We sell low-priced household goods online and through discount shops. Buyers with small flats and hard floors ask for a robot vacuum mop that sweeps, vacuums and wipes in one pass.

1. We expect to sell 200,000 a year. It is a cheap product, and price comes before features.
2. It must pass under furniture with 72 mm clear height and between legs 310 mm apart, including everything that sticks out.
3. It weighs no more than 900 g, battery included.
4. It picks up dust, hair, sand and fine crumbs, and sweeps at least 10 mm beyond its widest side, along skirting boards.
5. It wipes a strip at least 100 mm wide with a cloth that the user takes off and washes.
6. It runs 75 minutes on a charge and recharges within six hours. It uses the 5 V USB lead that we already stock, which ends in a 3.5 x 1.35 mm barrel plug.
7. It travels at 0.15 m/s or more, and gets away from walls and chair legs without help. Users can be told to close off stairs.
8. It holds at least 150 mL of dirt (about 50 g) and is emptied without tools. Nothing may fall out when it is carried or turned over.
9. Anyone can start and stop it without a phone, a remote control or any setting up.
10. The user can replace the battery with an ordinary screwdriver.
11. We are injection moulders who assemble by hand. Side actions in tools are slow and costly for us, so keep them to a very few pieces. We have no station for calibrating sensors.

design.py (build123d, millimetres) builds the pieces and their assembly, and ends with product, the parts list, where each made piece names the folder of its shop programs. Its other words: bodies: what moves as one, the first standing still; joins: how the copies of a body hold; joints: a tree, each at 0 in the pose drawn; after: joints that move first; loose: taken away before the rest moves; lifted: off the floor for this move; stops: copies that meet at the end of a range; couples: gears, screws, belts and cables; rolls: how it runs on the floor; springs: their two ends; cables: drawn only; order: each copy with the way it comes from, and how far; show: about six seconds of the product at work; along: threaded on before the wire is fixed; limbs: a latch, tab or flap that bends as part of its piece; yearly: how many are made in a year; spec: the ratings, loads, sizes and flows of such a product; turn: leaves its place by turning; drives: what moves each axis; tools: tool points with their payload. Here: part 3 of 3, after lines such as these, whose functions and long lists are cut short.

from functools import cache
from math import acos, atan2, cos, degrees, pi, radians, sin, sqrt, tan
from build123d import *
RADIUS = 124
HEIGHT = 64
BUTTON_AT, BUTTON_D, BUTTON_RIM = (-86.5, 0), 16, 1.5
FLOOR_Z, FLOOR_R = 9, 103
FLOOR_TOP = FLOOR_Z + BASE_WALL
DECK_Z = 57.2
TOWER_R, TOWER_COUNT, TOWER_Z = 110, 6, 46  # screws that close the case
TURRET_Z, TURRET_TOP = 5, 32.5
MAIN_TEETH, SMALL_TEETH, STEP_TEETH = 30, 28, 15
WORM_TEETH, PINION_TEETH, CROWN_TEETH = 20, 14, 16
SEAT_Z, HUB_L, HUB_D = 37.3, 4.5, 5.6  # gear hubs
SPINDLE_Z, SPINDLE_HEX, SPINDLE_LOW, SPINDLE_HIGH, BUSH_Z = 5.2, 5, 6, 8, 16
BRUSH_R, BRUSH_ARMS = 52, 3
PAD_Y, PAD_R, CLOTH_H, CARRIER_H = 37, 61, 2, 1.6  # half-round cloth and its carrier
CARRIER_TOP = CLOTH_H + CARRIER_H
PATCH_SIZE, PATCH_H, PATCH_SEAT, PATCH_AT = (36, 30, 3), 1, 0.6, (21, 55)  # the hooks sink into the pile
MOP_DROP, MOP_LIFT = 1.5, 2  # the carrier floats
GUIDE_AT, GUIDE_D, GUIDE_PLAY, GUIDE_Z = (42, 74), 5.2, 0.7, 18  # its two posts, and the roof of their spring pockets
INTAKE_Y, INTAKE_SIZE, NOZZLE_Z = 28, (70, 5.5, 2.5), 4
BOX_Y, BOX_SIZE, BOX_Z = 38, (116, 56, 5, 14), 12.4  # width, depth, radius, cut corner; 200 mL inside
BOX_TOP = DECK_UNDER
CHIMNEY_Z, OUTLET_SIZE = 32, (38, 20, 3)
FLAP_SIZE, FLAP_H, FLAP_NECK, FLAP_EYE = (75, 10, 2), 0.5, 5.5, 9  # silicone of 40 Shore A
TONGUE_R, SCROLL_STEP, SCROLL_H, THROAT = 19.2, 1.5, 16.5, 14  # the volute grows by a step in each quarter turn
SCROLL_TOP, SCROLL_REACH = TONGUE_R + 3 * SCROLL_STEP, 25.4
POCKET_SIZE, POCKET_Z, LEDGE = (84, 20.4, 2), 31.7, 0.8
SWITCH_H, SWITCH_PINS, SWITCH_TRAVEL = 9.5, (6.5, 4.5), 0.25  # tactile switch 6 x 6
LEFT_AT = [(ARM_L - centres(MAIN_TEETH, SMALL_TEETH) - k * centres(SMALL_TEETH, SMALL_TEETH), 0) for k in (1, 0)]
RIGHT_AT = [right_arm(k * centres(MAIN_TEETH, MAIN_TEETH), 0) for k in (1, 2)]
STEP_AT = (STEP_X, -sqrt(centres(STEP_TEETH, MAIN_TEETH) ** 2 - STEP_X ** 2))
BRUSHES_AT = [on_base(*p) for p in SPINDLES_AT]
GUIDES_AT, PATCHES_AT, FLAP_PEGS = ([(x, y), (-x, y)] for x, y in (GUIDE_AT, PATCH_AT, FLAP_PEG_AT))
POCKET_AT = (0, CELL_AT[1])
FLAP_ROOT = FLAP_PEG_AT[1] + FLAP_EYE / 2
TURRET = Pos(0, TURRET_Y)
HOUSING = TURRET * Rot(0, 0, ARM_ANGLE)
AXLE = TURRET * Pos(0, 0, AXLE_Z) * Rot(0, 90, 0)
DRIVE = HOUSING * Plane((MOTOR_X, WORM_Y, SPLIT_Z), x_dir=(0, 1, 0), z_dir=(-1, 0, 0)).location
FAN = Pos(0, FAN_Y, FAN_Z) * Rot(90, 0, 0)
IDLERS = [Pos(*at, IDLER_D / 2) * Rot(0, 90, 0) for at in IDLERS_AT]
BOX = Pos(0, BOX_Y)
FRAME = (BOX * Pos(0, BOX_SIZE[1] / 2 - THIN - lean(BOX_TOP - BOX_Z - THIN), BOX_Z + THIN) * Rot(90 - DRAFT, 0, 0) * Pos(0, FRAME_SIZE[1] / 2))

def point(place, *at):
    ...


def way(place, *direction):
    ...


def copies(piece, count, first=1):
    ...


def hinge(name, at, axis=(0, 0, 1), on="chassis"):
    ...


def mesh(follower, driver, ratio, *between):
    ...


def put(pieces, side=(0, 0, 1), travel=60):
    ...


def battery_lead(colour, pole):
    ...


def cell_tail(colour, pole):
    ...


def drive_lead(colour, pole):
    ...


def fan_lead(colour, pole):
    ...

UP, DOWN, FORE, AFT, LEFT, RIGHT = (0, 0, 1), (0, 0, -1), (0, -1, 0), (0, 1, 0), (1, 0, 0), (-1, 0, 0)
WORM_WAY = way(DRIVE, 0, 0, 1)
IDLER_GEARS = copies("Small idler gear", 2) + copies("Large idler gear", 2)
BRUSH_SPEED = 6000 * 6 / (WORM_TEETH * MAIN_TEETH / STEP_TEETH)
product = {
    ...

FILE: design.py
    "joints": [
        hinge("turret", point(TURRET, 0, 0, TURRET_TOP)),
        hinge("axle", point(AXLE), LEFT, "turret"),
        hinge("main shaft", point(TURRET, 0, 0, SEAT_Z)),
        hinge("step gear", point(HOUSING, *STEP_AT, SEAT_Z)),
        hinge("drive rotor", point(DRIVE), WORM_WAY),
        *[hinge(name, point(HOUSING, *at, SEAT_Z)) for name, at in zip(("left gear 1", "left gear 2", "right gear 1", "right gear 2"), LEFT_AT + RIGHT_AT)],
        hinge("left brush", (*BRUSHES_AT[0], BUSH_Z)),
        hinge("right brush", (*BRUSHES_AT[1], BUSH_Z)),
        hinge("left idler", point(IDLERS[0]), LEFT),
        hinge("right idler", point(IDLERS[1]), LEFT),
        hinge("fan", point(FAN), AFT),
        {"name": "button", "type": "slide", "on": "chassis", "moves": "button", "at": [*BUTTON_AT, HEIGHT], "axis": DOWN, "range": [0, SWITCH_TRAVEL]},
        # Six pairs of magnets hold the lid with 8.6 N: enough upside down with a full box. About 5 N at the pull free it, with a hand on the robot, whose tail rises at 3 N.
        {"name": "lid", "type": "slide", "on": "chassis", "moves": "lid", "at": [0, 0, DECK_Z], "axis": UP, "range": [0, 80], "loose": True},
        {"name": "dust box", "type": "slide", "on": "chassis", "moves": "dust box", "at": [0, BOX_Y, BOX_Z], "axis": UP, "range": [0, 55], "loose": True, "after": {"lid": 80}},
        {"name": "carrier", "type": "slide", "on": "chassis", "moves": "carrier", "at": [*GUIDE_AT, GUIDE_Z], "axis": UP, "range": [-MOP_DROP, MOP_LIFT], "lifted": True},
        {"name": "cloth", "type": "slide", "on": "carrier", "moves": "cloth", "at": [0, PATCH_AT[1], CLOTH_H], "axis": DOWN, "range": [0, 20], "loose": True},
    ],
    "stops": [{"joint": "carrier", "at": -MOP_DROP, "between": ["Carrier screw-1", "Base-1"]},
              {"joint": "carrier", "at": MOP_LIFT, "between": ["Cloth carrier-1", "Base-1"]}],
    "springs": [{"copy": name, "from": ["carrier", [*at, CARRIER_TOP]], "to": ["chassis", [*at, GUIDE_Z]]} for name, at in zip(copies("Carrier spring", 2), GUIDES_AT)],
    "limbs": [{"name": "flap", "of": "Dust flap-1", "box": [[-FLAP_SIZE[0], FLAP_ROOT, -1], [FLAP_SIZE[0], 0, 1]],
               "at": point(BOX, 0, FLAP_ROOT, CHIMNEY_Z + FLAP_H / 2), "axis": LEFT, "range": [0, 45]}],
    "couples": [
        mesh("axle", "main shaft", -PINION_TEETH / CROWN_TEETH, "Crown gear-1", "Pinion-1"),
        mesh("step gear", "main shaft", -MAIN_TEETH / STEP_TEETH, "Step gear-1", "Main gear-1"),
        mesh("drive rotor", "step gear", WORM_TEETH, "Worm-1", "Step gear-1"),
        mesh("left gear 1", "step gear", -STEP_TEETH / SMALL_TEETH, "Small idler gear-1", "Step gear-1"),
        mesh("left gear 2", "left gear 1", -1, "Small idler gear-2", "Small idler gear-1"),
        mesh("left brush", "left gear 2", -SMALL_TEETH / MAIN_TEETH, "Brush spindle-1", "Small idler gear-2"),
        mesh("right gear 1", "main shaft", -1, "Large idler gear-1", "Main gear-1"),
        mesh("right gear 2", "right gear 1", -1, "Large idler gear-2", "Large idler gear-1"),
        mesh("right brush", "right gear 2", -1, "Brush spindle-2", "Large idler gear-2"),
    ],
    "drives": [
        {"joint": "main shaft", "by": ["Drive motor-1", "Drive motor shaft-1"], "rated": 0.045, "peak": 0.12, "speed": BRUSH_SPEED},
        {"joint": "fan", "by": ["Fan motor-1", "Fan motor shaft-1"], "rated": 0.001, "peak": 0.0014, "speed": 16000 * 6},
    ],
    "tools": [{"on": "Dust box-1", "at": [0, BOX_Y, CHIMNEY_Z], "payload_kg": 0.05}],
    "rolls": {"along": FORE, "wheels": [["axle", *copies("Tyre", 2)], ["left idler", "Idler wheel-1"], ["right idler", "Idler wheel-2"]], "driven_by": "axle"},
    # Rail VBAT: the 18650 cell, 3.7 V, 1.75 A running and 2.7 A at most, by its 3 A plug in the pocket and a three-wire lead (plus, minus, thermistor)
    # to BT1 and the resettable fuse F1.
    # Rail VIN: 5 V 0.6 A from the charging socket J1 by fuse F2, diode D4 and switch Q4, which opens above 6 V, to the charger U1; while it is
    # there, the controller U2 keeps both motors off.
    # Drive motor, 1.1 A (0.9 A from the cell): MOSFETs Q1 and Q3, pulsed to 3 V with a soft start, shunt R15, plug J3, a red and black pair over the
    # cell's pocket and the gear housing. U2 ends each pulse at 2 A, which is the drive's peak, and stops the robot after two seconds above 1.4 A.
    # Fan motor, 0.85 A: MOSFET Q2, shunt R16, plug J4, a red and black pair round the dust box's well. U2 holds it to 1.1 A, which is the fan's peak.
    # The button SW1 is an input of U2, which cuts all three MOSFETs at a press; the lamp D3 is its output. There are no brakes, encoders or sensors.
    "cables": [lead(colour, pole) for lead, count in ((cell_tail, 3), (battery_lead, 3), (drive_lead, 2), (fan_lead, 2))
               for pole, colour in enumerate(("red", "black", "white")[:count])],
    "order": [
        put("Base-1"),
        *[step for k in (1, 2) for step in (
            {"group": f"idler {k}", "steps": [put(f"Idler wheel-{k}"), put(f"Idler pin-{k}", LEFT, 20)]}, put(f"@idler {k}"))],
        put(copies("Idler hood", 2)),
        put(copies("Idler screw", 4), DOWN, 20),
        put("Intake lip-1", DOWN, 15),
        put("Intake gasket-1"),
        put("Battery pad-1", DOWN, 35),
        {"group": "carrier", "steps": [put("Cloth carrier-1"), put(copies("Hook patch", 2), DOWN, 10), put(copies("Carrier spring", 2), UP, 20)]},
        put("@carrier", DOWN, 20),
        put(copies("Carrier screw", 2), UP, 45),
        {"group": "drive", "steps": [
            put("Gear tray-1"),
            put([*copies("Gear pin", 4), "Step gear pin-1"], UP, 15),
            {"group": "turret", "steps": [
                put("Turret-1"),
                {"group": "main shaft", "steps": [put("Main shaft-1"), put("Pinion-1", UP, 30)]},
                put("@main shaft", DOWN, 45),
                put("Thrust washer-1", UP, 20)]},
            put("@turret", DOWN, 20),
            # The turret is still open: an anvil backs the shaft's head, and the ram's stop leaves 0.4 of end play
            put("Main gear-1", UP, 15),
            {"group": "axle", "steps": [
                put("Axle-1"),
                put("Crown gear-1", LEFT, 25),
                *[step for k, side in ((1, LEFT), (2, RIGHT)) for step in (
                    put(f"Axle bush-{k}", side, 15),
                    {"group": f"wheel {k}", "steps": [put(f"Drive wheel-{k}"), put(f"Tyre-{k}", side, 10)]}, put(f"@wheel {k}", side, 15))]]},
            put("@axle", DOWN, 30),
            put("Turret cover-1", DOWN, 25),
            put(copies("Turret screw", 2), DOWN, 30),
            *[put(name, UP, 15) for name in (*IDLER_GEARS, "Step gear-1")],
            put(copies("Brush spindle", 2), UP, 45),
            {"group": "drive motor", "steps": [put(["Drive motor-1", "Drive motor shaft-1"]), put("Worm-1", WORM_WAY, 12)]},
            put("@drive motor", UP, 25),
            put("Gear cover-1", UP, 20),
            put(copies("Gear cover screw", 5), UP, 20)]},
        put("@drive"),
        put(copies("Gear tray screw", 4), UP, 30),
        {"group": "fan", "steps": [
            put("Fan scroll-1"),
            put(["Fan motor-1", "Fan motor shaft-1"], AFT, 30),
            {"group": "impeller", "steps": [put("Impeller-1"), put("Impeller shroud-1", FORE, 10)]},
            put("@impeller", FORE, 20),
            put("Fan plate-1", FORE, 20),
            put(copies("Fan screw", 3), FORE, 15),
            put("Outlet gasket-1", FORE, 10)]},
        put("@fan"),
        put(copies("Fan foot screw", 2), UP, 45),
        put("Battery lead socket-1", DOWN, 35),
        put("Battery plug-2", DOWN, 30),
        put("Battery-1", DOWN, 35),
        {"put": ["Battery cover-1"], "turn": {"at": [-POCKET_SIZE[0] / 2, POCKET_AT[1], FLOOR_TOP], "axis": AFT, "angle": 20},
         "path": [[5, 0, -1.5], [0, 0, -15]]},
        put("Battery cover screw-1", DOWN, 15),
        {"group": "top", "steps": [
            put("Shell-1"),
            put(copies("Magnet", 6), UP, 10),
            put("Button-1", DOWN, 40),
            {"group": "board", "steps": [
                put("Board-1"),
                put(["Switch-1", "Switch plunger-1"], UP, 10),
                put(["Charging socket-1", "Lamp-1"], UP, 10),
                put(["Battery header-1", *copies("Motor header", 2)], DOWN, 10)]},
            put("@board", DOWN, 40),
            put(copies("Board screw", 2), DOWN, 30),
            put(["Battery plug-1", *copies("Motor plug", 2)], DOWN, 20)]},
        put("@top", UP, 40),
        put(copies("Case screw", TOWER_COUNT), DOWN, 50),
        *[step for k in (1, 2) for step in (
            {"group": f"brush {k}", "steps": [put(copies("Bristle tuft", BRUSH_ARMS, 3 * k - 2)), put(f"Brush hub-{k}", UP, 10)]},
            put(f"@brush {k}", DOWN, 15))],
        put(copies("Brush screw", 2), DOWN, 15),
        {"group": "dust box", "steps": [
            put("Dust box-1"),
            put("Dust flap-1", UP, 30),
            {"group": "filter", "steps": [put("Filter frame-1"), put("Filter screen-1", way(FRAME, 0, 0, -1), 15), put("Pleated filter-1", way(FRAME, 0, 0, -1), 15)]},
            put("@filter", way(FRAME, 0, 1, 0), 45),
            {"put": ["Box cover-1"], "turn": {"at": [-BOX_SIZE[0] / 2, BOX_Y, BOX_TOP], "axis": FORE, "angle": 8}, "path": [[-1.6, 0, 0], [0, 0, 20]]}]},
        put("@dust box"),
        {"group": "lid", "steps": [put("Lid-1"), put("Finger pull-1", DOWN, 10), put(copies("Magnet", 6, 7), DOWN, 10)]},
        put("@lid", UP, 20),
        put("Wiping cloth-1", DOWN, 10),
    ],
    "show": [
        {"move": {"button": SWITCH_TRAVEL}, "seconds": 0.3},
        {"move": {"button": 0}, "light": True, "seconds": 0.2},
        {"move": {"fan": 1440, "flap": 45}, "seconds": 0.3},
        {"move": {"main shaft": -1440, "fan": 7200}, "seconds": 2, "steady": True},
        {"move": {"turret": -360, "fan": 10800}, "seconds": 1, "steady": True},
        {"move": {"main shaft": -2160, "fan": 14400}, "seconds": 1, "steady": True},
        {"move": {"lid": 80, "flap": 0}, "seconds": 0.8},
        {"move": {"dust box": 55}, "seconds": 0.7},
    ],
    "spec": {"size": [None, 2 * RADIUS, HEIGHT], "grams": 730, "volts": 3.7, "watts": 6.5, "run_hours": 1.25,
             "flows": [{"of": "air", "bar": 0.006, "in": [0, INTAKE_Y, FLOOR_Z], "out": point(FAN, TONGUE_R + 3, SCROLL_TOP - THROAT / 2, SCROLL_H / 2),
                        "open": {"flap": 45}}]},
}
